We build small teaching arms, rent them to schools and pay for their repairs ourselves. We need an electric three-finger soft gripper, so that pupils can pick eggs, small fruit and small bottles without marking them.

1. We need 150 a year. This is a cheap product, and its price matters as much as its performance.
2. It lifts round pieces 25 to 60 mm across and up to 0.3 kg from above, in gentle moves.
3. Each finger presses with up to 7 N. The program must be able to set less, for an egg.
4. Fully open to fully closed takes 2.5 s at most.
5. The arm's stop button cuts the supply. The gripper must then keep its hold.
6. The arm's tool port has one two-phase stepper driver (12 V, up to 1 A a phase, 6 W in all) and one 5 V, 1 mA input. It takes a six-way plug of 1.25 mm pitch.
7. It mounts on the arm's bracket. This has a 10 mm pilot 3 mm high, and a 3 mm dowel 5 mm high, 16 mm off the axis. Two upright ears, nominally 42 mm apart, each pass two M3 screws, 16 mm apart and 6 mm above the seat.
8. It is no longer than 185 mm from the bracket's seat, stays inside a 170 mm circle when open, and weighs 450 g at most.
9. It works in dry rooms at 25 °C, moving half of the time. A forgotten program may run it without rest, and it must survive that.
10. If a signal is lost and the drive runs on past closed, nothing may break.
11. Surfaces that touch the work will wear. Our staff must be able to change them with simple hand tools, without opening the drive.

The designer's answer:

**Design decisions**

**1. The loads to carry**
The payload weighs 0.3 × 9.81 = 2.9 N. I take the work to press on each pad 55 mm above the pivot that tips the finger. Three fingers at 7 N therefore need 3 × 7 × 55 = 1,155 N mm. If the drive stalls on its end stop, I allow 150 N of thrust, or 50 N for each finger's linkage.

**2. One screw closes three fingers**
The port settles the motor type: a two-phase stepper.
- Geared straight to the fingers, a small motor giving 0.088 N m would need about 13:1 before losses. Plain gears would also run back when the supply is cut.
- A worm with three wheels would hold, but each gripper then needs three wheels that carry 385 N mm.
- A lead screw that draws one hub toward the motor does both jobs with a single bought nut. Gripping puts the screw in tension, so it can't buckle.

**3. A 2 mm lead**
The hub travels 18.1 mm from wide open to the home switch. At 300 rpm a 2 mm lead takes 1.8 s, while a 1 mm lead would take 3.6 s and miss the target. A 4 mm lead on this 6 mm screw has a lead angle of about 13°, and greased brass (friction 0.15) locks only below about 8.8°. The 2 mm lead lies at 6.6°.

**4. Crank length sets the thrust**
- The holder's two pivots are 24.7 mm apart. The hub's effective lever is shortest near closed, at 23 mm, so full grip takes about 1,155 / 23 = 50 N.
- On 0.8 A, the 28 mm long NEMA 17 motor gives 2π × 88 × 0.42 / 2 = 116 N through a greased nut, and 83 N through a dry one at 30 per cent. On the 0.6 A that the motor's heat allows, these fall to 87 N and 62 N, so I rate the drive at 85 N. A longer motor would add mass, and thrust that the grip doesn't need.
- A 15 mm crank would shorten that lever in proportion, to 14 mm, and need 1,155 / 14 = 83 N, more than the 62 N that a dry nut gives.
- The front bearing passes the thrust into the motor's front cap.

**5. The linkages guide the hub**
Guide rods would need bushes outside the nut's 22 mm flange, where the 25 mm hub has only 1.5 mm left. Instead, wide hinges keep the hub from turning. Its lugs are 19.4 mm wide in 20 mm gaps, and the links are 36 mm wide. The screw's 0.13 N m at a creep puts only 0.13 / (3 × 0.018) = 2.4 N sideways on each lug.

**6. Soft fingers instead of a force sensor**
A stiff finger with a 3 mm pad would build its whole 7 N within 1.3 mm of hub travel. I use a wedge of two TPU walls tied by ribs, which curls its tip round the load. It should bend about 11 mm at 7 N, an estimate still to be tested. That spreads the force over 11 × 24 / 55 = 4.8 mm of hub travel, or 480 full steps. Counting steps from first touch then sets the grip.

**7. A separate skin takes the wear**
A grooved silicone sleeve grips the work. Twelve tabs hook behind the finger's gripping wall and 1.2 mm past the ribs' edges, so a load can't drag the sleeve off the tip. The finger is held by two plain pins. Its own 2.8 mm eyes grip the 3 mm pins, so each new finger brings a new fit and the holder doesn't wear.

**8. A home switch, then a hard stop**
A small screw in the hub trips a lever switch 0.5 mm, a quarter turn of the motor, before the hard stop. The screw adjusts 1.8 mm each way, because such a switch's trip point scatters by 1.5 mm. If the trip is missed, each holder's underside lands on a bevel in its link. The switch is wired normally closed, so a broken lead also stops the motion.

**9. Two plates on a hot motor**
On 0.8 A, at 3.8 W and about 12 K/W, a motor that never rests reaches 25 + 46 = 71 °C. The base and rear plate are therefore ABS, which bears this if a driver is left on that current. The screws that hold them to the motor bear on steel sleeves, so that clamp doesn't depend on warm plastic. The hub, links and holders are PETG.

**10. Leads that survive a tug**
Four motor leads and two switch leads end in one plug. The motor's grommet takes the pull. The switch's leads are only soldered, so they pass down through the base and keep a slack loop beside the motor.

**Making**
- Frame: filament printed, because moulds for five different pieces would be slow to repay at 150 grippers a year. Pivot holes are drilled after printing.
- Base: printed on its motor face. The lugs' undersides rise at 45° and need no support.
- Hub: printed on the face that meets the nut, so the roof of its cap only has to bridge 7 mm.
- Links: printed flat, so their load runs along the layers.
- Holders: printed upright in coarse layers, with supports under the noses.
- Fingers: injection moulded, since our shop prints no soft filament. The two-plate mould parts on the middle plane, with no slides and 0.6° draft each way except in the round holes. The 0.4 mm studs are undercuts that the soft TPU must slip past, which the mould maker has to confirm.
- Sleeves: silicone, pressed round a loose mandrel that forms the pocket and tabs.
- Bought: motor with screw and nut, switch, plug, leads, screws, nuts, pins, steel sleeves and one M2 insert.

**Assembly and service**
1. Press the steel sleeves into the rear plate and the base, and drop the bracket's nuts into the rear plate.
2. Take out the motor's tie screws with its caps left seated. Screw the plate on through the same holes with M3 × 28.
3. Solder the switch's leads and screw it to the base. Set the base on the motor's pilot, fit its four screws and lead the wires through.
4. Melt the insert into the hub, fit the trip screw, grease the lead screw and screw the hub to the nut.
5. Pin each finger to its holder and pull on its sleeve.
6. Fit the links, then the holders, and tighten the lock nuts until the side play has nearly gone.
7. Push the contacts into the plug. Find the hard stop by turning the motor, then set the trip screw from it.

In service the sleeve's tabs are thumbed out of the cells, and it then pulls off by hand. A punch drives out the two pins to free a finger.

**Check against the brief**
1. *Volume and price:* the processes suit 150 a year; not costed, so prices for the bought parts and the moulds are needed before release.
2. *25 to 60 mm, 0.3 kg:* to be tested. At first touch on a 60 mm piece the pads lean out 22°. With friction of 0.6 they hold 21 × (0.6 cos 22° − sin 22°) = 3.8 N against 2.9 N, which leaves 0.9 / 0.3 = 3 m/s² for speeding up the lift. Larger fruit would depend on the fingers curling round it.
3. *7 N a finger:* missed on short pieces under about 35 mm, because the tips meet beyond them. I estimate 2.6 N at 20 mm, which still holds 3 × 0.6 × 2.6 = 4.7 N. A thicker pad would add force there but lose hold on 60 mm pieces, so I ask the buyer: is less than 7 N enough from 25 to 35 mm? On larger pieces the drive has the thrust. Lower settings are to be tested: nothing senses first touch, so the program must be taught each piece's size.
4. *2.5 s:* met, 1.8 s.
5. *Hold without power:* to be tested. The margin of 6.6° against 8.8° depends on the grease; the motor's detent helps.
6. *Port:* met. On 0.6 A, full grip at speed takes 3.8 × (0.6 / 0.8)² + 50 × 0.01 / 0.42 = 3.3 W of the 6 W allowed. The plug has six ways at 1.25 mm, and the switch's gold contacts suit the 5 V, 1 mA input.
7. *Bracket:* met in nominal sizes. The printed plate's fit between the ears is to be tested, and so is the hold of the side screws, whose nuts clamp warm ABS.
8. *Size and mass:* size met, at 166 mm long (limit 185) and a 150 mm circle (limit 170). Mass to be tested: an estimated 390 g leaves 60 g for the cover, to be weighed with it.
9. *Duty:* to be tested. At the 71 °C that 0.8 A brings, the motor is too hot to touch. The arm's driver is therefore set to 0.6 A: 12 × 3.8 × (0.6 / 0.8)² = 26 K makes 51 °C. A dry nut then gives about 62 N, not far above the 50 N of full grip, so that has to be tested before release.
10. *Overrun at closed:* to be tested. I estimate 21 MPa in the base at 150 N, against about 26 MPa for warm printed ABS. On 0.8 A at a creep, a greased nut could push 2π × 130 × 0.42 / 2 = 172 N, which would raise that to about 24 MPa. On 0.6 A it pushes about 129 N. The port's full 1 A would push about 214 N and bring 30 MPa, too much for the base, so the arm's driver must be locked at 0.6 A. The open end has only a limit in the controller. The holders meet the hub's lugs 2.8 mm beyond it, and whether these bear the thrust has to be worked out.
11. *Wearing surfaces:* met. The sleeve comes off by hand and the finger with a punch, and the drive stays shut.

When closed, the screw's tip stands about 13 mm above the hub, where it could catch hair. The hub is therefore printed with a cap, 16 mm high, that encloses it.

Below the hub the screw is open, and so are the pivots. They can crush a pupil's finger or catch hair, and the screw stays locked after a stop. A soft cover must enclose them from the base to the fingers' roots. It has to follow the hub's 18.1 mm and the holders' 42°, so its shape has to be worked out, and it adds mass and price.

**Open points**
Not yet in the model that follows:
- Cover: no gripper goes to a school without it.
- Small pieces: the buyer's answer holds up only the sleeve's mould.

design.py (build123d, millimetres) builds the pieces and their assembly, and ends with product, the parts list, where each made piece names the folder of its shop programs. Its other words: bodies: what moves as one, the first standing still; joins: how the copies of a body hold; joints: a tree, each at 0 in the pose drawn; stops: copies that meet at the end of a range; loops: pins that close a linkage; couples: gears, screws, belts and cables; followers: pushed along until they touch; cables: drawn only; order: each copy with the way it comes from, and how far; show: about six seconds of the product at work; stands: false if it is held, hung or bolted down; mounted: what a wall, door or bench holds; bends: pressed aside as the other moves; yearly: how many are made in a year; spec: the ratings, loads, sizes and flows of such a product; drives: what moves each axis; tools: tool points with their payload; unit: two parts of one bought reducer or screw. Part 1 of 2:

FILE: design.py
"""Three-finger fin-ray gripper: a lead-screw stepper draws a hub down, and three linkages tip the fingers inward."""

from math import asin, cos, degrees, radians, sin, sqrt, tan

from build123d import *


# Stepper motor, NEMA 17
MOTOR_W = 42
MOTOR_CORNER_D = 53.5
MOTOR_L = 28
BOLT_SQUARE = 31
PILOT_D, PILOT_H = 22, 2
SHAFT_HOLE_D = 9
REAR_CAP_H, FRONT_CAP_H = 8, 9
STACK_L = MOTOR_L - REAR_CAP_H - FRONT_CAP_H
CAP_LUG_H, CAP_LUG_FROM = 2, 11.5  # the caps' corners reach over the stack
CAP_LUG_IN = 19  # and in to this radius, all round the tie screws
TIE_SEAT, TIE_BORE = 3, 5.8  # the counterbores for the tie screws, in its back
CAP_FLOOR, CAP_ROOM_AF = 1.5, 37
STATOR_BORE, YOKE_AF = 22.2, 35.6
POLES, POLE_W, SHOE_W, SHOE_T = 8, 3.6, 7.6, 1.2
FORMER_T, COIL_T, COIL_FROM, COIL_TO = 0.4, 1.7, 12.8, 16.8
ROTOR_D, ROTOR_TEETH, TOOTH_GAP, MAGNET_D, MAGNET_T = 22, 50, 0.7, 20, 2
BEARING_D, BEARING_W, BEARING_RING_D = 15, 5, 9  # 696 ZZ
BEARING_BOSS_D, SHOULDER_D = 19, 8
WAVE_D, WAVE_BORE, WAVE_T = 14.6, 11, 0.5
TERMINAL_W, TERMINAL_L, TERMINAL_T, TERMINAL_Z = 12, 8, 1, 4.2
SCREW_D, SCREW_OUT = 6, 40
LEAD = 2  # Tr6x2 (P1)

# Lead nut
FLANGE_D, FLANGE_T, NUT_CIRCLE = 22, 3.5, 16
BARREL_D, BARREL_L = 8, 7.5

# Fits and fasteners
M3, M2 = 3, 2
M3_CLEAR, M2_CLEAR = 3.4, 2.4
PIVOT_HOLE = 3.2
HEAD_BORE, BUTTON_HEAD_BORE = 6, 6.5
M3_AF, M2_AF = 5.5, 4
M3_NUT_H, M2_NUT_H, LOCK_NUT_H = 2.4, 1.6, 4
NUT_PLAY = 0.25
LINK_SINK, HOLDER_SINK = 3, 3.5  # heads and nuts lie this deep in the forks; each screw ends two threads past its nut
SIDE_PLAY = 0.3
LEAD_IN = 0.5
LINK_SCREW_L, HOLDER_SCREW_L = 35, 30
PLATE_SCREW_L, BASE_SCREW_L, HUB_SCREW_L, SWITCH_SCREW_L = 28, 8, 8, 14
LIMITER_D, LIMITER_BORE, LIMITER_SLIT = 4.5, 3.3, 0.3  # steel sleeves carry the clamp of the screws that go into the warm motor
DRILL_POINT = 118

# Rear plate
PLATE_H = 9
NOTCH_W, NOTCH_H, NOTCH_EDGE_R = 6.5, 4, 0.5  # a notch in each corner takes a screw's head
MOUNT_PITCH, MOUNT_Z = 16, 6
MOUNT_DEPTH, MOUNT_NUT_IN = 8, 4
PLATE_GRIP = PLATE_H - NOTCH_H
REGISTER_D, REGISTER_L, DOWEL_D, DOWEL_L, DOWEL_AT = 10, 3, 3, 5, (16, 0)  # for the pilot and the dowel of the arm's bracket
SPIGOT_H = 1.25
MOTOR_FACE = PLATE_H + MOTOR_L

# Base
BASE_D, BASE_T = 54, 5
BASE_SEAT = 4  # base screw and plate screw share a tapped hole, their tips 1 apart
PILOT_PLAY = 0.4
BASE_PIVOT_R, BASE_PIVOT_H = 34, 8
BASE_LUG_R = 5
BASE_LUG_ROOT = 25  # each lug's inner face runs out into the disc at this radius
WALL_FROM, WALL_TO, WALL_W, WALL_H = 19.8, 32, 17, 12
WALL_FOOT = 1.5  # a bevel leads the lug's load from the wall into the disc
SWITCH_NUT_R = 25.5
TROUGH_W, TROUGH_L, TROUGH_DEPTH = 3, 13, 2
POCKET_FLOOR, POCKET_PLAY = 3, 0.3  # under the switch, its leads and its screws' heads
RUNWAY_X, RUNWAY_W, RUNWAY_TO = -14.6, 4, 10.5  # the leads climb out of the pocket here
WELL_W, WELL_FLOOR = 2.5, 1  # under the switch's pins
LEAD_HOLE_D, LEAD_HOLE_AT = 2.4, (-8, 22.8)  # the switch's two leads go down through it

# Micro switch, D2F size
SWITCH_L, SWITCH_W, SWITCH_H, SWITCH_BASE_H = 12.8, 5.8, 6.5, 3.4
SWITCH_Z = 4.75
SWITCH_HOLE_PITCH, SWITCH_HOLE_Z = 6.5, 1.5
PIN_PITCH, PIN_L, PIN_W, PIN_T = 5.08, 3.2, 0.9, 0.4
LEVER_L, LEVER_W, LEVER_T, LEVER_RISE = 12.8, 3.8, 0.3, 19
LEVER_HINGE, LEVER_PIN_D, EAR_L, LEVER_PLAY = (-5.2, 7.1), 0.8, 2.4, 0.2
BUTTON_AT, BUTTON_W, BUTTON_L, BUTTON_H = 4.5, 2.9, 1.2, 2.8
TRIPS_AT, OVERTRAVEL = 6.8, 0.5  # the lever's tip trips it this high over the mounting holes, give or take 1.5, and may go so much further

# Linkage
FINGER_ANGLES = (180, 300, 60)
HUB_PIVOT_R = 18
CRANK = (24.5, -3)  # the holder's outer pivot, from its inner one
LINK_L, LINK_T = 23, 12
LUG_W = 20
LINK_W, HOLDER_W = 36, 32
FORK_DEPTH = 6.8
STOP_FROM, STOP_RELIEF = 7.5, 0.75  # the link's stop begins this far from the pivot, and is relieved nearer in
TILT = 22
TILT_MEET, TILT_SHUT, TILT_WIDE = -12.3, -15.5, 27  # with the empty sleeves meeting, with the holders on their stops, and wide open

# Hub
HUB_D, HUB_H = 25, 11
HUB_PIVOT_H, HUB_LUG_R = 10, 4.5
HUB_LUG_W = LUG_W - 2 * SIDE_PLAY
HUB_NECK_W, HUB_NECK_R, HUB_FLARE_R = 14, 10, 13
HUB_LUG_LEAN = 20
HUB_LUG_FOOT = 19.5
HUB_SEAT = 4.5
BARREL_PLAY = 0.2
SCREW_CAP_D, SCREW_CAP_BORE, SCREW_CAP_ROOF, SCREW_CAP_VENT = 9.6, 7, 1.5, 2
SCREW_CAP_FROM, SCREW_CAP_TOP = 8, 27  # from just over the nut's barrel; on the hard stop the screw's tip comes 24.3 up
TRIP_AT, TRIP_SCREW_L, TRIP_HEAD_H = (-16, 5), 6, 1.4  # over the tip of the switch's lever
INSERT_D, INSERT_L, INSERT_HOLE_L = 3, 4, 6.5

# Holder, from its inner pivot
FINGER_AT = (12, 5)  # middle of the finger's root
CHEEK_TOP, HOLDER_BOTTOM = 17, -8
CHEEK_HALF = 14.5
CHEEK_NOSE_Z, CHEEK_KNEE, CHEEK_HEEL = 10, (20, 7), 9
CHEEK_R, KNEE_R, NOSE_R, CHEEK_EDGE_R = 6, 12, 1.5, 1
WEB_FROM, SEAT_FROM = 7, 5.5  # the web's inner face clears the hub's lug
ROOT_HOLES, ROOT_HOLE_PITCH, ROOT_HOLE_Z = 4, 6.25, 7.6
ROOT_PIN_D, ROOT_PIN_L = 3, 28  # in the two outer holes; they slide in the cheeks, and the finger's own eyes grip them
ROOT_HOLE_D, PUNCH_HOLE_D, PIN_LEAD_IN = 3.1, 2.4, 0.3  # a shoulder in one cheek stops the pin, and a punch pushes it back out
KEY_H, KEY_PLAY = 2, 0.3  # a key on the seat lines the finger's eyes up, and takes it one way round only

# Finger
ROOT_DEPTH, ROOT_H = 34, 12
FINGER_L, FINGER_SLOPE = 87.5, 10
FINGER_W, TIP_W, TIP_R = 19.8, 13.6, 4
FINGER_WALL, BACK_WALL, BACK_WALL_TIP = 2, 3.1, 2.2
BACK_WAVE, WAVE_RUN_OUT = 1.4, 0.2  # the back wall's edges dip at each rib, and run out between the ribs
CELLS, RIB_PITCH, RIB_T, RIB_BULGE, BULGE_SHARE = 7, 10.6, 1.4, 1, 0.65
RIB_INSET = 2.5  # the ribs are narrower than the walls by this on each side
CELL_R = 0.8
TIP_CELL_H = 3.5
STUD_D, STUD_H, STUD_PITCH, STUD_FROM, STUD_ROWS, STUD_COLUMNS = 2.2, 0.4, 3.5, 2.3, 23, 5
EYE_D = 2.8  # the root's holes, tight on the pins
CORING_W, CORING_H, CORING_Z = 8.2, 2.2, 2.9
KEY_X = CORING_W + FINGER_WALL  # the outer slot is open below, for the holder's key
CORE_PIN_D, CORE_ROW_Z, CORE_END = 2, 10.2, (13.2, 6.6)
DRAFT = 0.6  # from the middle plane

# Sleeve
SLEEVE_T, PAD_T = 2.7, 3
SLEEVE_FROM, SLEEVE_CAP_FROM, SLEEVE_TO = 16, 77, 90.5
SLEEVE_EDGE_R = 0.9
TAB_FROM, TAB_L, TAB_T = 4, 5, 1.5
HOOK = RIB_INSET + 1.2  # the tabs reach in between the ribs, which keep the sleeve from sliding off the tip
GROOVE_PITCH, GROOVE_W, GROOVE_DEPTH, GROOVE_FROM = 9, 0.9, 0.8, 5.5
GROOVE_ROWS = 9

# Harness
WIRE_D = 1.0
LEAD_BESIDE, LEAD_BEND, LEAD_TURN = 0.55, 4.5, 25  # the switch's leads at their hole in the base
SLACK_AT, SLACK_R = (3, 26, 23), 6  # their spare length hangs in a loop behind the motor
PLUG_PITCH, PLUG_WAYS = 1.25, 6
PLUG_L, PLUG_W, PLUG_T = 12.5, 7.8, 2.6
SHROUD_L, SHROUD_W, SHROUD_T, SHROUD_WALL = 6, 9.2, 3.6, 0.6
LATCH_FROM, LATCH_PITCH, LATCH_L, LATCH_W = 2.5, 4, 2.2, 1
BUNDLE = (  # place, across, along
    ((-26, 27, 11), (-0.3, 1, 0), (-1, -0.4, 0)),
    ((-37.5, 22, 21), (0.5, 0.7, 0.4), (-0.55, -0.15, 0.8)),
    ((-47.5, 21, 32.5), (0.55, 0.3, 0.75), (-0.8, 0, 0.6)),
)
BUNDLE_STAGGER, BUNDLE_SPREAD = 0.45, 0.75
PLUG_AT, PLUG_RISE = (-57.5, 21, 36), 13

LOW = (Align.CENTER, Align.CENTER, Align.MIN)
HIGH = (Align.CENTER, Align.CENTER, Align.MAX)
SLOPE = tan(radians(FINGER_SLOPE))


def crank_at(tilt):
    """Where the holder's outer pivot lies from its inner one: (outward, upward)."""
    a = radians(tilt)
    return CRANK[0] * cos(a) + CRANK[1] * sin(a), CRANK[1] * cos(a) - CRANK[0] * sin(a)


def link_lean(tilt):
    return degrees(asin((HUB_PIVOT_R + crank_at(tilt)[0] - BASE_PIVOT_R) / LINK_L))


def hub_pivot_z(tilt):
    return MOTOR_FACE + BASE_PIVOT_H + LINK_L * cos(radians(link_lean(tilt))) - crank_at(tilt)[1]


def finger_half(z):
    """Half the finger's depth at a height above its root."""
    return ROOT_DEPTH / 2 - z * SLOPE


def finger_width(z):
    return FINGER_W - (FINGER_W - TIP_W) * max(z - ROOT_H, 0) / (FINGER_L - ROOT_H)


def bolt_square():
    return GridLocations(BOLT_SQUARE, BOLT_SQUARE, 2, 2)


def nut_circle():
    return PolarLocations(NUT_CIRCLE / 2, 4, start_angle=45)


def side_plane(y):
    """A plane across the pivots at y, with x outward and z upward."""
    return Plane.XZ.offset(-y)


def side_edges(part, y):
    return part.edges().filter_by(lambda e: all(abs(abs((e @ t).Y) - y) < 1e-4 for t in (0, 0.5, 1)))


def corner_at(sketch, point):
    return sketch.vertices().sort_by_distance((*point, 0))[0]


def pivot_cutter(width, sink):
    """What a pivot screw takes out of a fork: its hole, a counterbore for the head, and a pocket that keeps the lock nut from turning."""
    with BuildPart() as cutter:
        Cylinder(PIVOT_HOLE / 2, width, rotation=(90, 0, 0))
        with BuildSketch(side_plane(width / 2)):
            Circle(HEAD_BORE / 2)
        extrude(amount=sink)
        with BuildSketch(side_plane(-width / 2)):
            RegularPolygon((M3_AF + NUT_PLAY) / 2, 6, major_radius=False)
        extrude(amount=-sink)
    return cutter.part


def point_length(d):
    return d / 2 / tan(radians(DRILL_POINT / 2))


def blind_cutter(d, depth):
    """A drilled hole from z = 0 upward, with a lead-in at its mouth."""
    with BuildPart() as cutter:
        with BuildSketch(Plane.XZ):
            Polygon((0, 0), (d / 2 + LEAD_IN, 0), (d / 2, LEAD_IN), (d / 2, depth), (0, depth + point_length(d)), align=None)
        revolve(axis=Axis.Z)
    return cutter.part


def root_hole_cutter():
    """A hole through both cheeks, narrower beyond the root pin's end."""
    face, shoulder, wide, narrow = HOLDER_W / 2, -ROOT_PIN_L / 2, ROOT_HOLE_D / 2, PUNCH_HOLE_D / 2
    with BuildPart() as cutter:
        with BuildSketch():
            Polygon((0, -face), (narrow + PIN_LEAD_IN, -face), (narrow, PIN_LEAD_IN - face), (narrow, shoulder), (wide, shoulder + PIN_LEAD_IN),
                    (wide, face - PIN_LEAD_IN), (wide + PIN_LEAD_IN, face), (0, face), align=None)
        revolve(axis=Axis.Y)
    return cutter.part


def root_hole_xs():
    return [(i - (ROOT_HOLES - 1) / 2) * ROOT_HOLE_PITCH for i in range(ROOT_HOLES)]


def root_pin_xs():
    return root_hole_xs()[::ROOT_HOLES - 1]


def mount_nut_places():
    return [Rot(0, 0, turn) * Pos(x, MOUNT_NUT_IN - MOTOR_W / 2, MOUNT_Z) * Rot(-90, 0, 0) for turn in (0, 180) for x in (-MOUNT_PITCH / 2, MOUNT_PITCH / 2)]


def switch_screw_places(r):
    return [Pos(-r, y, SWITCH_Z + SWITCH_HOLE_Z) * Rot(0, 90, 0) for y in (-SWITCH_HOLE_PITCH / 2, SWITCH_HOLE_PITCH / 2)]


# ---------------------------------------------------------------- printed frame


def make_rear_plate():
    """The arm mount. Its screws take the place of the motor's four tie screws."""
    register, dowel = blind_cutter(REGISTER_D, REGISTER_L), blind_cutter(DOWEL_D, DOWEL_L)
    with BuildPart() as plate:
        with BuildSketch() as back:
            add(motor_outline())
            with PolarLocations(BOLT_SQUARE / sqrt(2), 4, start_angle=45):
                Circle(NOTCH_W / 2, mode=Mode.SUBTRACT)
                Rectangle(NOTCH_W, NOTCH_W, align=(Align.MIN, Align.CENTER), mode=Mode.SUBTRACT)
            fillet(back.vertices().sort_by_distance((0, 0, 0))[-8:], NOTCH_EDGE_R)
        extrude(amount=NOTCH_H)
        extrude(Plane.XY.offset(NOTCH_H) * motor_outline(), amount=PLATE_GRIP, dir=(0, 0, 1))
        # A spigot centres the plate in the motor's rear cap
        with Locations((0, 0, PLATE_H)):
            Cylinder((SHAFT_HOLE_D - PILOT_PLAY) / 2, SPIGOT_H, align=LOW)
        chamfer(plate.edges().group_by(Axis.Z)[-1], LEAD_IN)
        with bolt_square():
            Hole(LIMITER_D / 2)
        # The arm's bracket locates it by a pilot and a dowel in its back
        add(register, mode=Mode.SUBTRACT)
        with Locations(DOWEL_AT):
            add(dowel, mode=Mode.SUBTRACT)
        # It takes two M3 screws on each of two sides, into nuts that the motor shuts in
        for place in mount_nut_places():
            with BuildSketch(Plane(place).offset(-MOUNT_NUT_IN)):
                Circle(M3_CLEAR / 2)
            extrude(amount=MOUNT_DEPTH, mode=Mode.SUBTRACT)
            with BuildSketch(Plane(place).offset(-NUT_PLAY / 2)):
                RegularPolygon((M3_AF + NUT_PLAY) / 2, 6, major_radius=False)
                Rectangle((M3_AF + NUT_PLAY) / cos(radians(30)), PLATE_H, align=(Align.CENTER, Align.MAX))
            extrude(amount=M3_NUT_H + NUT_PLAY, mode=Mode.SUBTRACT)
    return plate.part


def make_base():
    """A disc on the motor's face, with three lugs for the links."""
    with BuildPart() as lug:
        foot = BASE_PIVOT_R + BASE_LUG_R * sqrt(2) - BASE_PIVOT_H
        reach = BASE_LUG_R / sqrt(2)
        with BuildSketch(Plane.XZ):
            with Locations((BASE_PIVOT_R, BASE_PIVOT_H)):
                Circle(BASE_LUG_R)
            Polygon((WALL_FROM, 0), (foot, 0), (BASE_PIVOT_R + reach, BASE_PIVOT_H - reach), (BASE_PIVOT_R - BASE_LUG_R, BASE_PIVOT_H),
                    (BASE_LUG_ROOT, BASE_T), (WALL_FROM, BASE_T), align=None)
            with Locations((BASE_PIVOT_R, BASE_PIVOT_H)):
                Circle(PIVOT_HOLE / 2, mode=Mode.SUBTRACT)
        extrude(amount=LUG_W / 2, both=True)
        chamfer(side_edges(lug.part, LUG_W / 2).filter_by(GeomType.CIRCLE), LEAD_IN)
    with BuildPart() as base:
        Cylinder(BASE_D / 2, BASE_T, align=LOW)
        # NEMA 17 pilot and bolt square
        Cylinder((PILOT_D + PILOT_PLAY) / 2, BASE_T, align=LOW, mode=Mode.SUBTRACT)
        chamfer(base.edges().filter_by(GeomType.CIRCLE).group_by(SortBy.RADIUS)[0].sort_by(Axis.Z)[0], LEAD_IN)
        with Locations(*[Rot(0, 0, a) for a in FINGER_ANGLES]):
            add(lug.part)
        with Locations((0, 0, BASE_T)), bolt_square():
            CounterBoreHole(LIMITER_D / 2, BUTTON_HEAD_BORE / 2, BASE_T - BASE_SEAT, depth=BASE_T)
        # The switch's wall, with two slots for its nuts
        with Locations((-(WALL_FROM + WALL_TO) / 2, 0, 0)):
            Box(WALL_TO - WALL_FROM, WALL_W, WALL_H, align=LOW)
        with BuildSketch(Plane.XY.offset(BASE_T)):
            with Locations((WALL_FOOT - WALL_FROM, 0)):
                Rectangle(BASE_LUG_ROOT - WALL_FROM + 3 * WALL_FOOT, WALL_W + 2 * WALL_FOOT, align=(Align.MAX, Align.CENTER))
        extrude(amount=WALL_FOOT, taper=45)
        for place in switch_screw_places(WALL_FROM):
            with BuildSketch(Plane(place)):
                Circle(M2_CLEAR / 2)
            extrude(amount=SWITCH_W - SWITCH_SCREW_L - 1, mode=Mode.SUBTRACT)
        for place in switch_screw_places(SWITCH_NUT_R):
            with BuildSketch(Plane(place)):
                RegularPolygon((M2_AF + NUT_PLAY) / 2, 6, major_radius=False)
                Rectangle(WALL_H, M2_AF + NUT_PLAY, align=(Align.MAX, Align.CENTER))
            extrude(amount=-M2_NUT_H - NUT_PLAY, mode=Mode.SUBTRACT)
        with Locations((-SWITCH_NUT_R - M2_NUT_H / 2, 0, WALL_H)):
            Box(TROUGH_W, TROUGH_L, TROUGH_DEPTH, align=HIGH, mode=Mode.SUBTRACT)
        # The switch stands in a pocket that opens into the pilot's bore
        with BuildSketch(Plane.XY.offset(POCKET_FLOOR)):
            Rectangle(WALL_FROM, SWITCH_L + 2 * POCKET_PLAY, align=(Align.MAX, Align.CENTER))
            with Locations((RUNWAY_X, 0)):
                Rectangle(RUNWAY_W, RUNWAY_TO, align=(Align.CENTER, Align.MIN))
        extrude(amount=BASE_T + WALL_FOOT - POCKET_FLOOR, mode=Mode.SUBTRACT)
        with Locations((SWITCH_W / 2 - WALL_FROM, 0, WELL_FLOOR)):
            Box(WELL_W, SWITCH_L, BASE_T, align=LOW, mode=Mode.SUBTRACT)
        with Locations(LEAD_HOLE_AT):
            Hole(LEAD_HOLE_D / 2)
    return base.part


def make_hub():
    """It rides on the lead nut and carries the holders' inner pivots."""
    lean = radians(HUB_LUG_LEAN)
    flank = (HUB_PIVOT_R + HUB_LUG_R * cos(lean), HUB_PIVOT_H - HUB_LUG_R * sin(lean))
    with BuildPart() as lug:
        with BuildSketch(Plane.XZ):
            with Locations((HUB_PIVOT_R, HUB_PIVOT_H)):
                Circle(HUB_LUG_R)
            Polygon((HUB_NECK_R, 0), (HUB_LUG_FOOT, 0), flank, (HUB_PIVOT_R, HUB_H), (HUB_NECK_R, HUB_H), align=None)
            with Locations((HUB_PIVOT_R, HUB_PIVOT_H)):
                Circle(PIVOT_HOLE / 2, mode=Mode.SUBTRACT)
        extrude(amount=HUB_LUG_W / 2, both=True)
        chamfer(side_edges(lug.part, HUB_LUG_W / 2).filter_by(GeomType.CIRCLE), LEAD_IN)
        with BuildSketch():
            half = [(HUB_NECK_R, HUB_NECK_W / 2), (HUB_FLARE_R, HUB_LUG_W / 2), (HUB_PIVOT_R + HUB_LUG_R + 1, HUB_LUG_W / 2)]
            Polygon(*[(x, -y) for x, y in half], *half[::-1], align=None)
        extrude(amount=HUB_PIVOT_H + HUB_LUG_R + 1, mode=Mode.INTERSECT)
    with BuildPart() as hub:
        Cylinder(HUB_D / 2, HUB_H, align=LOW)
        Cylinder((BARREL_D + BARREL_PLAY) / 2, HUB_H, align=LOW, mode=Mode.SUBTRACT)
        chamfer(hub.edges().filter_by(GeomType.CIRCLE).group_by(SortBy.RADIUS)[0].sort_by(Axis.Z)[0], LEAD_IN)
        with Locations(*[Rot(0, 0, a) for a in FINGER_ANGLES]):
            add(lug.part)
        with Locations((0, 0, HUB_H)), nut_circle():
            CounterBoreHole(M3_CLEAR / 2, HEAD_BORE / 2, HUB_H - HUB_SEAT, depth=HUB_H)
        # A cap encloses the screw's tip; two holes at its foot let the air in and out
        with Locations((0, 0, SCREW_CAP_TOP)):
            Cylinder(SCREW_CAP_D / 2, SCREW_CAP_TOP - SCREW_CAP_FROM, align=HIGH)
        chamfer(hub.edges().group_by(Axis.Z)[-1], LEAD_IN)
        Cylinder(SCREW_CAP_BORE / 2, SCREW_CAP_TOP - SCREW_CAP_ROOF, align=LOW, mode=Mode.SUBTRACT)
        with Locations((0, 0, HUB_H + SCREW_CAP_VENT)):
            Cylinder(SCREW_CAP_VENT / 2, 2 * SCREW_CAP_D, rotation=(0, 90, 0), mode=Mode.SUBTRACT)
        # Hole for the trip screw's insert
        with Locations(TRIP_AT):
            Cylinder(INSERT_D / 2, INSERT_HOLE_L, align=LOW, mode=Mode.SUBTRACT)
    return hub.part


def make_link():
    """A fork at each end; its width keeps the hub from turning."""
    slot = LUG_W + 2 * SIDE_PLAY
    pivot = pivot_cutter(LINK_W, LINK_SINK)
    with BuildPart() as link:
        with BuildSketch(Plane.XZ):
            with Locations((0, LINK_L / 2)):
                SlotCenterToCenter(LINK_L, LINK_T, rotation=90)
        extrude(amount=LINK_W / 2, both=True)
        chamfer(side_edges(link.part, LINK_W / 2), LEAD_IN)
        with Locations((0, 0, 0), (0, 0, LINK_L)):
            Box(LINK_T + 1, slot, 2 * FORK_DEPTH, mode=Mode.SUBTRACT)
        chamfer(side_edges(link.part, slot / 2).filter_by(GeomType.CIRCLE), LEAD_IN)
        with Locations((0, 0, 0), (0, 0, LINK_L)):
            add(pivot, mode=Mode.SUBTRACT)
        # The holder's underside lands flat on this bevel if the home switch is missed
        with BuildSketch(Plane.XZ):
            with Locations(Pos(0, LINK_L) * Rot(0, 0, link_lean(TILT_SHUT) - TILT_SHUT) * Pos(0, HOLDER_BOTTOM - CRANK[1])):
                Rectangle(LINK_L, LINK_T, align=(Align.MAX, Align.MIN))
                Rectangle(2 * STOP_FROM, 2 * STOP_RELIEF)
        extrude(amount=slot / 2, both=True, mode=Mode.SUBTRACT)
    return link.part


def make_holder():
    x, floor = FINGER_AT
    lug_r = CRANK[1] - HOLDER_BOTTOM
    nose = (x + CHEEK_HALF + (CHEEK_TOP - CHEEK_NOSE_Z) * SLOPE, CHEEK_NOSE_Z)
    heel = (CHEEK_HEEL, HOLDER_BOTTOM)
    toe = (x - CHEEK_HALF - (CHEEK_TOP - HOLDER_BOTTOM) * SLOPE, HOLDER_BOTTOM)
    pivot, root_hole = pivot_cutter(HOLDER_W, HOLDER_SINK), root_hole_cutter()
    with BuildPart() as holder:
        # Two cheeks
        with BuildSketch(side_plane(HOLDER_W / 2)) as cheek:
            Polygon(toe, heel, CHEEK_KNEE, nose, (x + CHEEK_HALF, CHEEK_TOP), (x - CHEEK_HALF, CHEEK_TOP), align=None)
            fillet([corner_at(cheek, p) for p in (toe, heel)], CHEEK_R)
            fillet(corner_at(cheek, CHEEK_KNEE), KNEE_R)
            fillet(corner_at(cheek, nose), NOSE_R)
        extrude(amount=(HOLDER_W - LUG_W) / 2)
        fillet(side_edges(holder.part, HOLDER_W / 2), CHEEK_EDGE_R)
        chamfer(side_edges(holder.part, LUG_W / 2).sort_by(Axis.Z)[-1], LEAD_IN)
        mirror(about=Plane.XZ)
        # The web between them seats the finger and carries the outer pivot
        with BuildSketch(Plane.XZ) as web:
            Polygon((WEB_FROM, HOLDER_BOTTOM), (CRANK[0], HOLDER_BOTTOM), (CRANK[0] + lug_r, CRANK[1]), (x + ROOT_DEPTH / 2, floor), (SEAT_FROM, floor), align=None)
            with Locations(CRANK):
                Circle(lug_r)
            with Locations((x + KEY_X, floor)):
                Rectangle(CORING_W - KEY_PLAY, KEY_H, align=(Align.CENTER, Align.MIN))
            chamfer(web.vertices().group_by(Axis.Y)[-1], LEAD_IN)
        extrude(amount=LUG_W / 2, both=True)
        with BuildSketch(Plane.XZ):
            with Locations(CRANK):
                Circle(PIVOT_HOLE / 2)
        extrude(amount=HOLDER_W, both=True, mode=Mode.SUBTRACT)
        with Locations(*[(x + dx, 0, floor + ROOT_HOLE_Z) for dx in root_hole_xs()]):
            add(root_hole, mode=Mode.SUBTRACT)
        add(pivot, mode=Mode.SUBTRACT)
    return holder.part


# ---------------------------------------------------------------- soft pieces


def wedge(front, back, z0, top):
    """The finger's side view, grown by front and back, from z0 up to a round tip at top."""
    grow, shift = (front + back) / 2 / cos(radians(FINGER_SLOPE)), (back - front) / 2 / cos(radians(FINGER_SLOPE))
    apex = (ROOT_DEPTH / 2 + grow) / SLOPE
    lean = sin(radians(FINGER_SLOPE))
    with BuildSketch() as outline:
        half = finger_half(z0) + grow
        Polygon((shift - half, z0), (shift + half, z0), (shift, apex), align=None)
        fillet(outline.vertices().sort_by(Axis.Y)[-1], (apex - top) * lean / (1 - lean))
    return outline.sketch


def face_view(grow):
    """The finger's width over its length, grown on both sides."""
    side = [(finger_width(z) / 2 + grow, z) for z in (0, ROOT_H, SLEEVE_TO + 1)]
    with BuildSketch() as outline:
        Polygon(*side, *[(-y, z) for y, z in side[::-1]], align=None)
    return outline.sketch


def round_tip_view(top):
    """The finger's own width, ending at top in two round corners."""
    with BuildSketch() as outline:
        add(face_view(0))
        with Locations((0, top)):
            Rectangle(FINGER_W, FINGER_L, align=(Align.CENTER, Align.MIN), mode=Mode.SUBTRACT)
        fillet(outline.vertices().group_by(Axis.Y)[-1], TIP_R)
    return outline.sketch


def grip_plane(out=0):
    """The gripping face: x across it, y up its slope from the root, z out of it."""
    a = radians(FINGER_SLOPE)
    return Plane((-ROOT_DEPTH / 2, 0, 0), x_dir=(0, -1, 0), z_dir=(-cos(a), 0, sin(a))).offset(out)


def cell_half(z):
    return finger_half(z) - FINGER_WALL / cos(radians(FINGER_SLOPE))


def back_half(z):
    """Where the back wall's inner face lies; the wall thins toward the tip."""
    return finger_half(z) - (BACK_WALL + (BACK_WALL_TIP - BACK_WALL) * (z - ROOT_H) / (FINGER_L - ROOT_H)) / cos(radians(FINGER_SLOPE))


def rib_z(i):
    return ROOT_H + i * RIB_PITCH


def cell_spans():
    lows = [rib_z(i) + RIB_T / 2 for i in range(CELLS)]
    return [*[(low, low + RIB_PITCH - RIB_T) for low in lows[:-1]], (lows[-1], lows[-1] + TIP_CELL_H)]


def finger_cell(low, high):
    """The window between two ribs. Each rib swells in its middle and bends near the walls, where round corners spread the strain."""
    ends = [(-cell_half(z), back_half(z), z) for z in (low, high)]
    with BuildSketch() as cell:
        with BuildLine():
            for (front, back, z), side in zip(ends, (1, -1)):
                middle, half = (front + back) / 2, (back - front) / 2
                span = min(half * BULGE_SHARE, half - 1.5 * CELL_R)
                if span < CELL_R:
                    Line((front, z), (back, z))
                    continue
                Line((front, z), (middle - span, z))
                ThreePointArc((middle - span, z), (middle, z + side * min(RIB_BULGE, span / 3)), (middle + span, z))
                Line((middle + span, z), (back, z))
            Line((-cell_half(low), low), (-cell_half(high), high))
            Line((back_half(low), low), (back_half(high), high))
        make_face()
        for front, back, z in ends:
            fillet([corner_at(cell, (x, z)) for x in (front, back)], min(CELL_R, 0.375 * (back - front)))
    return cell.sketch


def back_waves():
    """What the waves take off both edges of the back wall, from the middle of the first cell to the middle of the last open one."""
    turns = [i / 6 for i in range(3, 6 * CELLS - 8)]
    edge = [(finger_width(rib_z(t)) / 2 - BACK_WAVE * cos(radians(180 * t)) ** 2 + WAVE_RUN_OUT, rib_z(t)) for t in turns]
    with BuildSketch() as waves:
        with BuildLine():
            Spline(*edge)
            Polyline(edge[-1], (FINGER_W, edge[-1][1]), (FINGER_W, edge[0][1]), edge[0])
        make_face()
        mirror(about=Plane.YZ)
    return waves.sketch


def finger_cells():
    windows = [finger_cell(*span) for span in cell_spans()]
    with BuildSketch() as cells:
        add(windows)
        # Pin holes and coring in the root
        with Locations(*[(x, ROOT_HOLE_Z) for x in root_hole_xs()]):
            Circle(EYE_D / 2)
        with Locations((0, CORE_ROW_Z)), GridLocations(ROOT_HOLE_PITCH, 0, ROOT_HOLES + 1, 1):
            Circle(CORE_PIN_D / 2)
        with Locations(CORE_END, (-CORE_END[0], CORE_END[1])):
            Circle(CORE_PIN_D / 2)
        with Locations((-KEY_X, CORING_Z), (0, CORING_Z)):
            SlotOverall(CORING_W, CORING_H)
        with Locations((KEY_X, 0)):
            RectangleRounded(CORING_W, 2 * CORING_Z + CORING_H, CORING_H / 2)
    return cells.sketch


def make_finger():
    """A fin-ray wedge: pressed in the middle, it curls its tip round the load."""
    spans = cell_spans()
    with BuildPart() as inset:
        extrude(Plane.XZ * finger_cell(spans[0][0], spans[-1][1]), amount=FINGER_W / 2, dir=(0, -1, 0), taper=-DRAFT)
        with BuildSketch(Plane.YZ):
            add(face_view(-RIB_INSET))
        extrude(amount=ROOT_DEPTH, both=True, mode=Mode.SUBTRACT)
    with BuildPart() as finger:
        with BuildSketch(Plane.XZ):
            add(wedge(0, 0, 0, FINGER_L))
        extrude(amount=FINGER_W / 2, taper=DRAFT)
        for window in finger_cells().faces():
            pin_hole = len(window.edges()) == 1
            extrude(Plane.XZ * window, amount=FINGER_W / 2, dir=(0, -1, 0), taper=0 if pin_hole else -DRAFT, mode=Mode.SUBTRACT)
        add(inset.part, mode=Mode.SUBTRACT)
        mirror(about=Plane.XZ)
        with BuildSketch(Plane.YZ):
            add(round_tip_view(FINGER_L + STUD_H))
        extrude(amount=ROOT_DEPTH, both=True, mode=Mode.INTERSECT)
        with BuildSketch(Plane.YZ):
            add(back_waves())
        extrude(amount=ROOT_DEPTH, mode=Mode.SUBTRACT)
        # Studs on the gripping face
        sunk = 0.2
        rows = [STUD_FROM + i * STUD_PITCH for i in range(STUD_ROWS)]
        spots = [((k - (STUD_COLUMNS - 1) / 2) * (finger_width(s) - 1) / STUD_COLUMNS, s) for s in rows for k in range(STUD_COLUMNS)]
        with Locations(grip_plane(-sunk)), Locations(*spots):
            Cone(STUD_D / 2 + sunk, STUD_D / 2 - STUD_H, STUD_H + sunk, align=LOW)
    return finger.part


def sleeve_skin():
    """The sleeve's outside before it is opened."""
    with BuildPart() as skin:
        with BuildSketch(Plane.XZ):
            add(wedge(STUD_H + PAD_T, SLEEVE_T, SLEEVE_FROM, SLEEVE_TO))
        extrude(amount=FINGER_W, both=True)
        with BuildSketch(Plane.YZ):
            add(face_view(SLEEVE_T))
        extrude(amount=ROOT_DEPTH, both=True, mode=Mode.INTERSECT)
        fillet([e for e in skin.edges() if abs(e.center().Y) > 1 or e.center().Z < SLEEVE_FROM + 1], SLEEVE_EDGE_R)
    return skin.part


def finger_form():
    """The room that the finger and its studs take in the sleeve."""
    with BuildPart() as form:
        with BuildSketch(Plane.XZ):
            add(wedge(STUD_H, 0, 0, FINGER_L + STUD_H))
        extrude(amount=FINGER_W, both=True)
        with BuildSketch(Plane.YZ):
            add(round_tip_view(FINGER_L + 2 * STUD_H))
        extrude(amount=FINGER_W, both=True, mode=Mode.INTERSECT)
    return form.part


def make_sleeve():
    tabs = [(z := rib_z(i) + TAB_FROM, z + TAB_L) for i in range(CELLS - 1)]
    lip = lambda z, more=0: (more - cell_half(z), z)
    pocket = finger_form()
    with BuildPart() as between:
        with BuildSketch(Plane.YZ):
            add(face_view(-HOOK))
        extrude(amount=ROOT_DEPTH, both=True)
    with BuildPart() as hooks:
        with BuildSketch(Plane.XZ):
            for z0, z1 in tabs:
                Polygon(lip(z0), lip(z0, TAB_T), lip(z1, TAB_T), lip(z1), align=None)
        extrude(amount=FINGER_W, both=True)
        add(between.part, mode=Mode.SUBTRACT)
    with BuildPart() as sleeve:
        add(sleeve_skin())
        # Below the cap only the pad and its two lips remain, with a tab at each cell
        with BuildSketch(Plane.XZ):
            edge = [p for z0, z1 in tabs for p in (lip(z0), lip(z0, TAB_T), lip(z1, TAB_T), lip(z1))]
            Polygon(*[lip(0), (ROOT_DEPTH, 0), (ROOT_DEPTH, SLEEVE_CAP_FROM), lip(SLEEVE_CAP_FROM), *edge[::-1]], align=None)
        extrude(amount=FINGER_W, both=True, mode=Mode.SUBTRACT)
        # The finger's room; the tabs hook behind its gripping wall, each under a rib
        add(pocket - hooks.part, mode=Mode.SUBTRACT)
        # Diamond grooves in the pad
        with BuildSketch(grip_plane(STUD_H + PAD_T)):
            with Locations(*[(0, SLEEVE_FROM + GROOVE_FROM + i * GROOVE_PITCH) for i in range(-1, GROOVE_ROWS - 1)]):
                for turn in (45, -45):
                    Rectangle(2 * FINGER_W, GROOVE_W, rotation=turn)
            with Locations((0, FINGER_L)):
                Rectangle(2 * FINGER_W, FINGER_W, align=(Align.CENTER, Align.MIN), mode=Mode.SUBTRACT)
        extrude(amount=-GROOVE_DEPTH, mode=Mode.SUBTRACT)
    return sleeve.part


# ---------------------------------------------------------------- the bought motor, from its back face


def motor_outline():
    with BuildSketch() as outline:
        Rectangle(MOTOR_W, MOTOR_W)
        Circle(MOTOR_CORNER_D / 2, mode=Mode.INTERSECT)
    return outline.sketch


def cap_lugs():
    with BuildSketch() as lugs:
        add(motor_outline())
        for turn in (0, 90):
            Rectangle(MOTOR_W, 2 * CAP_LUG_FROM, rotation=turn, mode=Mode.SUBTRACT)
        Circle(CAP_LUG_IN, mode=Mode.SUBTRACT)
    return lugs.sketch


def octagon(across):
    with BuildSketch() as shape:
        RegularPolygon(across / 2, 8, major_radius=False, rotation=22.5)
    return shape.sketch


def make_rear_cap():
    with BuildPart() as cap:
        extrude(motor_outline(), amount=REAR_CAP_H)
        extrude(Plane.XY.offset(REAR_CAP_H) * cap_lugs(), amount=CAP_LUG_H, dir=(0, 0, 1))
        extrude(Plane.XY.offset(CAP_FLOOR) * octagon(CAP_ROOM_AF), amount=REAR_CAP_H - CAP_FLOOR, mode=Mode.SUBTRACT)
        Cylinder(BEARING_BOSS_D / 2, CAP_FLOOR + WAVE_T + BEARING_W, align=LOW)
        with Locations((0, 0, CAP_FLOOR)):
            Cylinder(BEARING_D / 2, REAR_CAP_H, align=LOW, mode=Mode.SUBTRACT)
        Hole(SHAFT_HOLE_D / 2)
        with Locations(Plane.XY.rotated((180, 0, 0))), bolt_square():
            CounterBoreHole(PIVOT_HOLE / 2, TIE_BORE / 2, TIE_SEAT)
        with Locations((0, MOTOR_W / 2, REAR_CAP_H)):
            Box(TERMINAL_W, MOTOR_W - CAP_ROOM_AF + 1, REAR_CAP_H - TERMINAL_Z, align=HIGH, mode=Mode.SUBTRACT)
    return cap.part


def make_front_cap():
    under = MOTOR_L - FRONT_CAP_H
    with BuildPart() as cap:
        extrude(Plane.XY.offset(under) * motor_outline(), amount=FRONT_CAP_H)
        extrude(Plane.XY.offset(under - CAP_LUG_H) * cap_lugs(), amount=CAP_LUG_H, dir=(0, 0, 1))
        extrude(Plane.XY.offset(under) * octagon(CAP_ROOM_AF), amount=FRONT_CAP_H - 2 * CAP_FLOOR, mode=Mode.SUBTRACT)
        with Locations((0, 0, MOTOR_L)):
            Cylinder(PILOT_D / 2, PILOT_H, align=LOW)
            chamfer(cap.edges().group_by(Axis.Z)[-1], 0.3)
            Cylinder(BEARING_BOSS_D / 2, BEARING_W, align=HIGH)
            Cylinder(BEARING_D / 2, BEARING_W, align=HIGH, mode=Mode.SUBTRACT)
        Hole(SHAFT_HOLE_D / 2 + 0.2, depth=2 * MOTOR_L)
        with bolt_square():
            Hole(M3 / 2, depth=2 * MOTOR_L)
    return cap.part


def make_stator():
    with BuildPart() as stator:
        with BuildSketch(Plane.XY.offset(REAR_CAP_H)):
            add(motor_outline())
            add(octagon(YOKE_AF), mode=Mode.SUBTRACT)
            with PolarLocations(STATOR_BORE / 2, POLES):
                Rectangle((YOKE_AF - STATOR_BORE) / 2 + 1, POLE_W, align=(Align.MIN, Align.CENTER))
                Rectangle(2 * SHOE_T, SHOE_W)
            Circle(STATOR_BORE / 2, mode=Mode.SUBTRACT)
            with bolt_square():
                Circle(PIVOT_HOLE / 2, mode=Mode.SUBTRACT)
        extrude(amount=STACK_L)
        for z in (REAR_CAP_H, REAR_CAP_H + STACK_L - CAP_LUG_H):
            extrude(Plane.XY.offset(z) * cap_lugs(), amount=CAP_LUG_H, dir=(0, 0, 1), mode=Mode.SUBTRACT)
    return stator.part


def make_coil_former():
    with BuildPart() as former:
        with BuildSketch(Plane.YZ.offset(COIL_FROM - FORMER_T)):
            Rectangle(POLE_W + 2 * FORMER_T, STACK_L + 2 * FORMER_T)
        extrude(amount=COIL_TO - COIL_FROM + 2 * FORMER_T)
        for x in (COIL_FROM - FORMER_T, COIL_TO):
            with BuildSketch(Plane.YZ.offset(x)):
                RectangleRounded(POLE_W + 2 * (FORMER_T + COIL_T), STACK_L + 2 * (FORMER_T + COIL_T) + 1, 1)
            extrude(amount=FORMER_T)
        Box(MOTOR_W, POLE_W, STACK_L, mode=Mode.SUBTRACT)
    return former.part


def make_coil():
    with BuildPart() as coil:
        with BuildSketch(Plane.YZ.offset(COIL_FROM)):
            RectangleRounded(POLE_W + 2 * (FORMER_T + COIL_T), STACK_L + 2 * (FORMER_T + COIL_T), COIL_T)
            Rectangle(POLE_W + 2 * FORMER_T, STACK_L + 2 * FORMER_T, mode=Mode.SUBTRACT)
        extrude(amount=COIL_TO - COIL_FROM)
    return coil.part


def make_terminal_board():
    with BuildPart() as board:
        with Locations((0, MOTOR_W / 2, TERMINAL_Z)):
            Box(TERMINAL_W, TERMINAL_L, TERMINAL_T, align=(Align.CENTER, Align.MAX, Align.MIN))
    return board.part


def make_lead_grommet():
    top = TERMINAL_Z + TERMINAL_T
    with BuildPart() as grommet:
        with BuildSketch(side_plane(MOTOR_W / 2)):
            with Locations((0, top)):
                Rectangle(TERMINAL_W, REAR_CAP_H - top, align=(Align.CENTER, Align.MIN))
                Rectangle(4 * PLUG_PITCH, WIRE_D + 0.1, align=(Align.CENTER, Align.MIN), mode=Mode.SUBTRACT)
        extrude(amount=(MOTOR_W - CAP_ROOM_AF) / 2)
    return grommet.part


def make_rotor():
    cup = (STACK_L - MAGNET_T) / 2
    start = CAP_FLOOR + WAVE_T
    with BuildPart() as rotor:
        with Locations((0, 0, start)):
            Cylinder(SCREW_D / 2, MOTOR_L + SCREW_OUT - start, align=LOW)
        chamfer(rotor.edges().filter_by(GeomType.CIRCLE), LEAD_IN)
        with Locations((0, 0, start + BEARING_W)):
            Cylinder(SHOULDER_D / 2, MOTOR_L - start - 2 * BEARING_W, align=LOW)
        with Locations((0, 0, REAR_CAP_H)):
            Cylinder(MAGNET_D / 2, STACK_L, align=LOW)
        # Two toothed cups, half a tooth apart, on the faces of the magnet
        for z, turn in ((REAR_CAP_H, 0), (REAR_CAP_H + cup + MAGNET_T, 180 / ROTOR_TEETH)):
            with BuildSketch(Plane.XY.offset(z)):
                Circle(ROTOR_D / 2)
                with PolarLocations(ROTOR_D / 2, ROTOR_TEETH, start_angle=turn):
                    Rectangle(2 * TOOTH_GAP, TOOTH_GAP, mode=Mode.SUBTRACT)
            extrude(amount=cup)
    return rotor.part


def ring(outer, inner, height):
    with BuildPart() as piece:
        with BuildSketch():
            Circle(outer / 2)
            Circle(inner / 2, mode=Mode.SUBTRACT)
        extrude(amount=height)
    return piece.part


def make_bearing_outer_ring():
    return ring(BEARING_D, BEARING_RING_D + 0.1, BEARING_W)


def make_bearing_inner_ring():
    return ring(BEARING_RING_D, SCREW_D, BEARING_W)


def make_wave_washer():
    return ring(WAVE_D, WAVE_BORE, WAVE_T)


def make_lead_nut():
    with BuildPart() as nut:
        Cylinder(BARREL_D / 2, BARREL_L, align=LOW)
        chamfer(nut.edges().group_by(Axis.Z)[-1], 0.3)
        Cylinder(FLANGE_D / 2, FLANGE_T, align=HIGH)
        Hole(SCREW_D / 2)
        with nut_circle():
            Hole(M3 / 2)
    return nut.part


# ---------------------------------------------------------------- switch, plug and standard parts


def make_switch_base():
    with BuildPart() as body:
        Box(SWITCH_W, SWITCH_L, SWITCH_BASE_H, align=LOW)
        with GridLocations(0, PIN_PITCH, 1, 3):
            Box(PIN_W, PIN_T, PIN_L, align=HIGH)
        with BuildSketch(Plane.YZ):
            with Locations((0, SWITCH_HOLE_Z)), GridLocations(SWITCH_HOLE_PITCH, 0, 2, 1):
                Circle(M2 / 2 + 0.05)
        extrude(amount=SWITCH_W, both=True, mode=Mode.SUBTRACT)
    return body.part


def make_switch_cover():
    y, z = LEVER_HINGE
    with BuildPart() as cover:
        with Locations((0, 0, SWITCH_BASE_H)):
            Box(SWITCH_W, SWITCH_L, SWITCH_H - SWITCH_BASE_H, align=LOW)
        # Two ears carry the lever
        with Locations((0, y, SWITCH_H)):
            Box(SWITCH_W, EAR_L, z - SWITCH_H + LEVER_PIN_D, align=LOW)
            Box(LEVER_W + LEVER_PLAY, EAR_L, SWITCH_H, align=LOW, mode=Mode.SUBTRACT)
        with Locations((0, y, z)):
            Cylinder((LEVER_PIN_D + LEVER_PLAY / 2) / 2, SWITCH_W, rotation=(0, 90, 0), mode=Mode.SUBTRACT)
        with Locations((0, y + BUTTON_AT + 0.3, SWITCH_H)):
            Box(BUTTON_W + LEVER_PLAY, BUTTON_L + 1, BUTTON_H - LEVER_PLAY, align=HIGH, mode=Mode.SUBTRACT)
    return cover.part


def make_switch_lever():
    with BuildPart() as lever:
        Box(LEVER_W, LEVER_L, LEVER_T, align=(Align.CENTER, Align.MIN, Align.CENTER))
        Cylinder(LEVER_PIN_D / 2, SWITCH_W - LEVER_PLAY, rotation=(0, 90, 0))
    return lever.part


def make_switch_button():
    with BuildPart() as button:
        with Locations((0, BUTTON_AT, -LEVER_T / 2)):
            Box(BUTTON_W, BUTTON_L, BUTTON_H, align=HIGH)
    return button.part


def make_plug():
    with BuildPart() as plug:
        Box(PLUG_L, PLUG_T, PLUG_W, align=(Align.MIN, Align.CENTER, Align.CENTER))
        with Locations((PLUG_L, 0, 0)):
            Box(SHROUD_L, SHROUD_T, SHROUD_W, align=(Align.MAX, Align.CENTER, Align.CENTER))
            Box(SHROUD_L - SHROUD_WALL, SHROUD_T - 2 * SHROUD_WALL, SHROUD_W - 2 * SHROUD_WALL, align=(Align.MAX, Align.CENTER, Align.CENTER), mode=Mode.SUBTRACT)
        # Two latch windows key the mating plug
        with Locations(*[(PLUG_L - LATCH_FROM, SHROUD_T / 2, side * LATCH_PITCH / 2) for side in (-1, 1)]):
            Box(LATCH_L, SHROUD_T, LATCH_W, mode=Mode.SUBTRACT)
    return plug.part


def cap_screw(d, length):
    """ISO 4762"""
    head, key = {M3: (5.5, 2.5), M2: (3.8, 1.5)}[d]
    with BuildPart() as screw:
        Cylinder(head / 2, d, align=LOW)
        chamfer(screw.edges().group_by(Axis.Z)[-1], d / 12)
        Cylinder(d / 2, length, align=HIGH)
        chamfer(screw.edges().group_by(Axis.Z)[0], d * 0.12)
        with BuildSketch(Plane.XY.offset(d)):
            RegularPolygon(key / 2, 6, major_radius=False)
        extrude(amount=-0.55 * d, mode=Mode.SUBTRACT)
    return screw.part


def make_base_screw():
    """ISO 7380, M3"""
    head, height, rim, crown, key = 5.7, 1.65, 0.25, 2.6, 2
    with BuildPart() as screw:
        with BuildSketch(Plane.XZ):
            with BuildLine():
                Polyline((crown / 2, height), (0, height), (0, 0), (head / 2, 0), (head / 2, rim))
                RadiusArc((crown / 2, height), (head / 2, rim), head / 2)
            make_face()
        revolve(axis=Axis.Z)
        Cylinder(M3 / 2, BASE_SCREW_L, align=HIGH)
        chamfer(screw.edges().group_by(Axis.Z)[0], M3 * 0.12)
        with BuildSketch(Plane.XY.offset(height)):
            RegularPolygon(key / 2, 6, major_radius=False)
        extrude(amount=-key / 2, mode=Mode.SUBTRACT)
    return screw.part


def hex_nut(d, across, height, collar=0):
    """ISO 4032, or ISO 10511 with a collar"""
    with BuildPart() as nut:
        with BuildSketch():
            RegularPolygon(across / 2, 6, major_radius=False)
        extrude(amount=height)
        if collar:
            with Locations((0, 0, height)):
                Cone(2.6, 2.2, collar, align=LOW)
        Hole(d / 2)
    return nut.part


def make_root_pin():
    """ISO 2338"""
    with BuildPart() as pin:
        Cylinder(ROOT_PIN_D / 2, ROOT_PIN_L, align=LOW)
        chamfer(pin.edges().filter_by(GeomType.CIRCLE), PIN_LEAD_IN)
    return pin.part


def limiter(length):
    """A rolled steel sleeve, sprung into its hole."""
    with BuildPart() as sleeve:
        with BuildSketch():
            Circle(LIMITER_D / 2)
            Circle(LIMITER_BORE / 2, mode=Mode.SUBTRACT)
            Rectangle(LIMITER_D, LIMITER_SLIT, align=(Align.MIN, Align.CENTER), mode=Mode.SUBTRACT)
        extrude(amount=length)
    return sleeve.part


def make_trip_screw():
    """ISO 4017"""
    with BuildPart() as screw:
        with BuildSketch():
            RegularPolygon(M2_AF / 2, 6, major_radius=False)
        extrude(amount=TRIP_HEAD_H)
        Cylinder(M2 / 2, TRIP_SCREW_L, align=HIGH)
        chamfer(screw.edges().group_by(Axis.Z)[0], M2 * 0.12)
    return screw.part


def make_trip_insert():
    with BuildPart() as insert:
        Cylinder(INSERT_D / 2, INSERT_L, align=HIGH)
        Hole(M2 / 2)
    return insert.part


# ---------------------------------------------------------------- places

HUB_Z, HUB_SHUT_Z = (hub_pivot_z(tilt) - HUB_PIVOT_H for tilt in (TILT, TILT_SHUT))
AT_MOTOR, AT_BASE, AT_HUB = Pos(0, 0, PLATE_H), Pos(0, 0, MOTOR_FACE), Pos(0, 0, HUB_Z)
AT_SWITCH = AT_BASE * Pos(SWITCH_W / 2 - WALL_FROM, 0, SWITCH_Z)
AT_LEVER = AT_SWITCH * Pos(0, *LEVER_HINGE) * Rot(LEVER_RISE, 0, 0)

# The trip screw is set so that the switch trips a quarter turn of the motor above the stop. It goes 1.8 further in and as far out;
# one spanner turns it from the side with the fingers open, and its patch keeps the setting
TRIP_OUT = HUB_SHUT_Z + OVERTRAVEL - (MOTOR_FACE + SWITCH_Z + SWITCH_HOLE_Z + TRIPS_AT)
AT_TRIP = AT_HUB * Pos(*TRIP_AT) * Rot(180, 0, 0)
AT_PLUG = Pos(*PLUG_AT) * Rot(0, 0, 180) * Rot(0, -PLUG_RISE, 0)
AT_LINKS = [Rot(0, 0, a) * Pos(BASE_PIVOT_R, 0, MOTOR_FACE + BASE_PIVOT_H) * Rot(0, link_lean(TILT), 0) for a in FINGER_ANGLES]
AT_HOLDERS = [Rot(0, 0, a) * Pos(HUB_PIVOT_R, 0, hub_pivot_z(TILT)) * Rot(0, TILT, 0) for a in FINGER_ANGLES]
AT_FINGERS = [at * Pos(FINGER_AT[0], 0, FINGER_AT[1]) for at in AT_HOLDERS]
AT_LINK_PIVOTS = [at * Pos(0, 0, z) for at in AT_LINKS for z in (0, LINK_L)]
AT_BEARINGS = [AT_MOTOR * Pos(0, 0, z) for z in (CAP_FLOOR + WAVE_T, MOTOR_L - BEARING_W)]
AT_POLES = [AT_MOTOR * Pos(0, 0, REAR_CAP_H + STACK_L / 2) * Rot(0, 0, i * 360 / POLES) for i in range(POLES)]


def head_seat(width, sink):
    return Pos(0, width / 2 - sink, 0) * Rot(-90, 0, 0)


def nut_seat(width, sink):
    return Pos(0, sink - width / 2, 0) * Rot(90, 0, 0)


if __name__ == "__main__":
    link, holder, finger, sleeve = make_link(), make_holder(), make_finger(), make_sleeve()
    former, coil, outer_ring, inner_ring = make_coil_former(), make_coil(), make_bearing_outer_ring(), make_bearing_inner_ring()
    link_screw, holder_screw, root_pin = cap_screw(M3, LINK_SCREW_L), cap_screw(M3, HOLDER_SCREW_L), make_root_pin()
    lock_nut, mount_nut, switch_nut = hex_nut(M3, M3_AF, M3_NUT_H, LOCK_NUT_H - M3_NUT_H), hex_nut(M3, M3_AF, M3_NUT_H), hex_nut(M2, M2_AF, M2_NUT_H)
    base_screw, hub_screw = make_base_screw(), cap_screw(M3, HUB_SCREW_L)
    switch_screw, plate_screw = cap_screw(M2, SWITCH_SCREW_L), cap_screw(M3, PLATE_SCREW_L)
    plate_limiter, base_limiter = limiter(PLATE_GRIP + TIE_SEAT), limiter(BASE_SEAT)
    assembly = Compound(children=[
        Location() * make_rear_plate(),  # Rear plate-1
        *[at * mount_nut for at in mount_nut_places()],  # Mount nut
        *[Pos(0, 0, NOTCH_H) * at * plate_limiter for at in bolt_square()],  # Plate limiter
        *[Pos(0, 0, NOTCH_H) * at * Rot(180, 0, 0) * plate_screw for at in bolt_square()],  # Plate screw, nylon patch
        AT_MOTOR * make_rear_cap(),  # Motor rear cap-1
        AT_MOTOR * make_stator(),  # Motor stator-1
        AT_MOTOR * make_front_cap(),  # Motor front cap-1
        *[at * former for at in AT_POLES],  # Coil former
        *[at * coil for at in AT_POLES],  # Motor coil
        AT_MOTOR * make_terminal_board(),  # Motor terminal board-1
        AT_MOTOR * make_lead_grommet(),  # Motor lead grommet-1
        AT_MOTOR * Pos(0, 0, CAP_FLOOR) * make_wave_washer(),  # Motor wave washer-1
        *[at * outer_ring for at in AT_BEARINGS],  # Bearing outer ring
        *[at * inner_ring for at in AT_BEARINGS],  # Bearing inner ring
        AT_MOTOR * make_rotor(),  # Rotor with lead screw-1
        AT_HUB * make_lead_nut(),  # Lead nut-1
        AT_BASE * make_base(),  # Base-1
        *[AT_BASE * at * base_limiter for at in bolt_square()],  # Base limiter
        *[AT_BASE * Pos(0, 0, BASE_SEAT) * at * base_screw for at in bolt_square()],  # Base screw, nylon patch
        AT_SWITCH * make_switch_base(),  # Switch base-1
        AT_SWITCH * make_switch_cover(),  # Switch cover-1
        AT_LEVER * make_switch_lever(),  # Switch lever-1
        AT_LEVER * make_switch_button(),  # Switch button-1
        *[AT_BASE * at * switch_screw for at in switch_screw_places(WALL_FROM - SWITCH_W)],  # Switch screw, nylon patch
        *[AT_BASE * at * switch_nut for at in switch_screw_places(SWITCH_NUT_R + M2_NUT_H)],  # Switch nut
        AT_HUB * make_hub(),  # Hub-1
        *[AT_HUB * Pos(0, 0, HUB_SEAT) * at * hub_screw for at in nut_circle()],  # Hub screw, nylon patch
        AT_TRIP * make_trip_insert(),  # Trip insert-1
        AT_TRIP * Pos(0, 0, TRIP_OUT - TRIP_HEAD_H) * make_trip_screw(),  # Trip screw, nylon patch-1
        *[at * link for at in AT_LINKS],  # Link
        *[at * head_seat(LINK_W, LINK_SINK) * link_screw for at in AT_LINK_PIVOTS],  # Link screw
        *[at * nut_seat(LINK_W, LINK_SINK) * lock_nut for at in AT_LINK_PIVOTS],  # Link nut
        *[at * holder for at in AT_HOLDERS],  # Holder
        *[at * head_seat(HOLDER_W, HOLDER_SINK) * holder_screw for at in AT_HOLDERS],  # Holder screw
        *[at * nut_seat(HOLDER_W, HOLDER_SINK) * lock_nut for at in AT_HOLDERS],  # Holder nut
        *[at * finger for at in AT_FINGERS],  # Finger
        *[at * Pos(x, ROOT_PIN_L / 2, ROOT_HOLE_Z) * Rot(90, 0, 0) * root_pin for at in AT_FINGERS for x in root_pin_xs()],  # Root pin
        *[at * sleeve for at in AT_FINGERS],  # Sleeve
        AT_PLUG * make_plug(),  # Plug-1
    ])


# ---------------------------------------------------------------- product


def point(at, *p):
    return [round(v, 3) for v in (at * Pos(*p)).position]


def way(at, *d):
    return [round(v, 4) for v in (at * Pos(*d)).position - at.position]


def copies(name, count):
    return [f"{name}-{i + 1}" for i in range(count)]


def wire(pin, finish, start):
    """One of the six leads: from its start into the staggered bundle, which rises, twists and fans out into the plug."""
    k = ((PLUG_WAYS + 1) / 2 - pin) * PLUG_PITCH
    row = (-1) ** pin * BUNDLE_STAGGER
    run = [(list(Plane(at, x_dir=Vector(across).cross(Vector(along)), z_dir=along).from_local_coords((row, k * BUNDLE_SPREAD))), list(along)) for at, across, along in BUNDLE]
    end = (point(AT_PLUG, 0, 0, k), way(AT_PLUG, 1, 0, 0))
    return {"d": WIRE_D, "finish": finish, "through": [["frame", *p] for p in (*start, *run, end)]}


def motor_lead(pin):
    x, z = (2.5 - pin) * PLUG_PITCH, PLATE_H + TERMINAL_Z + TERMINAL_T + WIRE_D / 2
    return [([x, MOTOR_W / 2 - 3, z], [0, 1, 0]), ([x, MOTOR_W / 2 + 2, z], [0, 1, 0]), ([-8, MOTOR_W / 2 + 10 + x, z], [-1, 0, 0])]
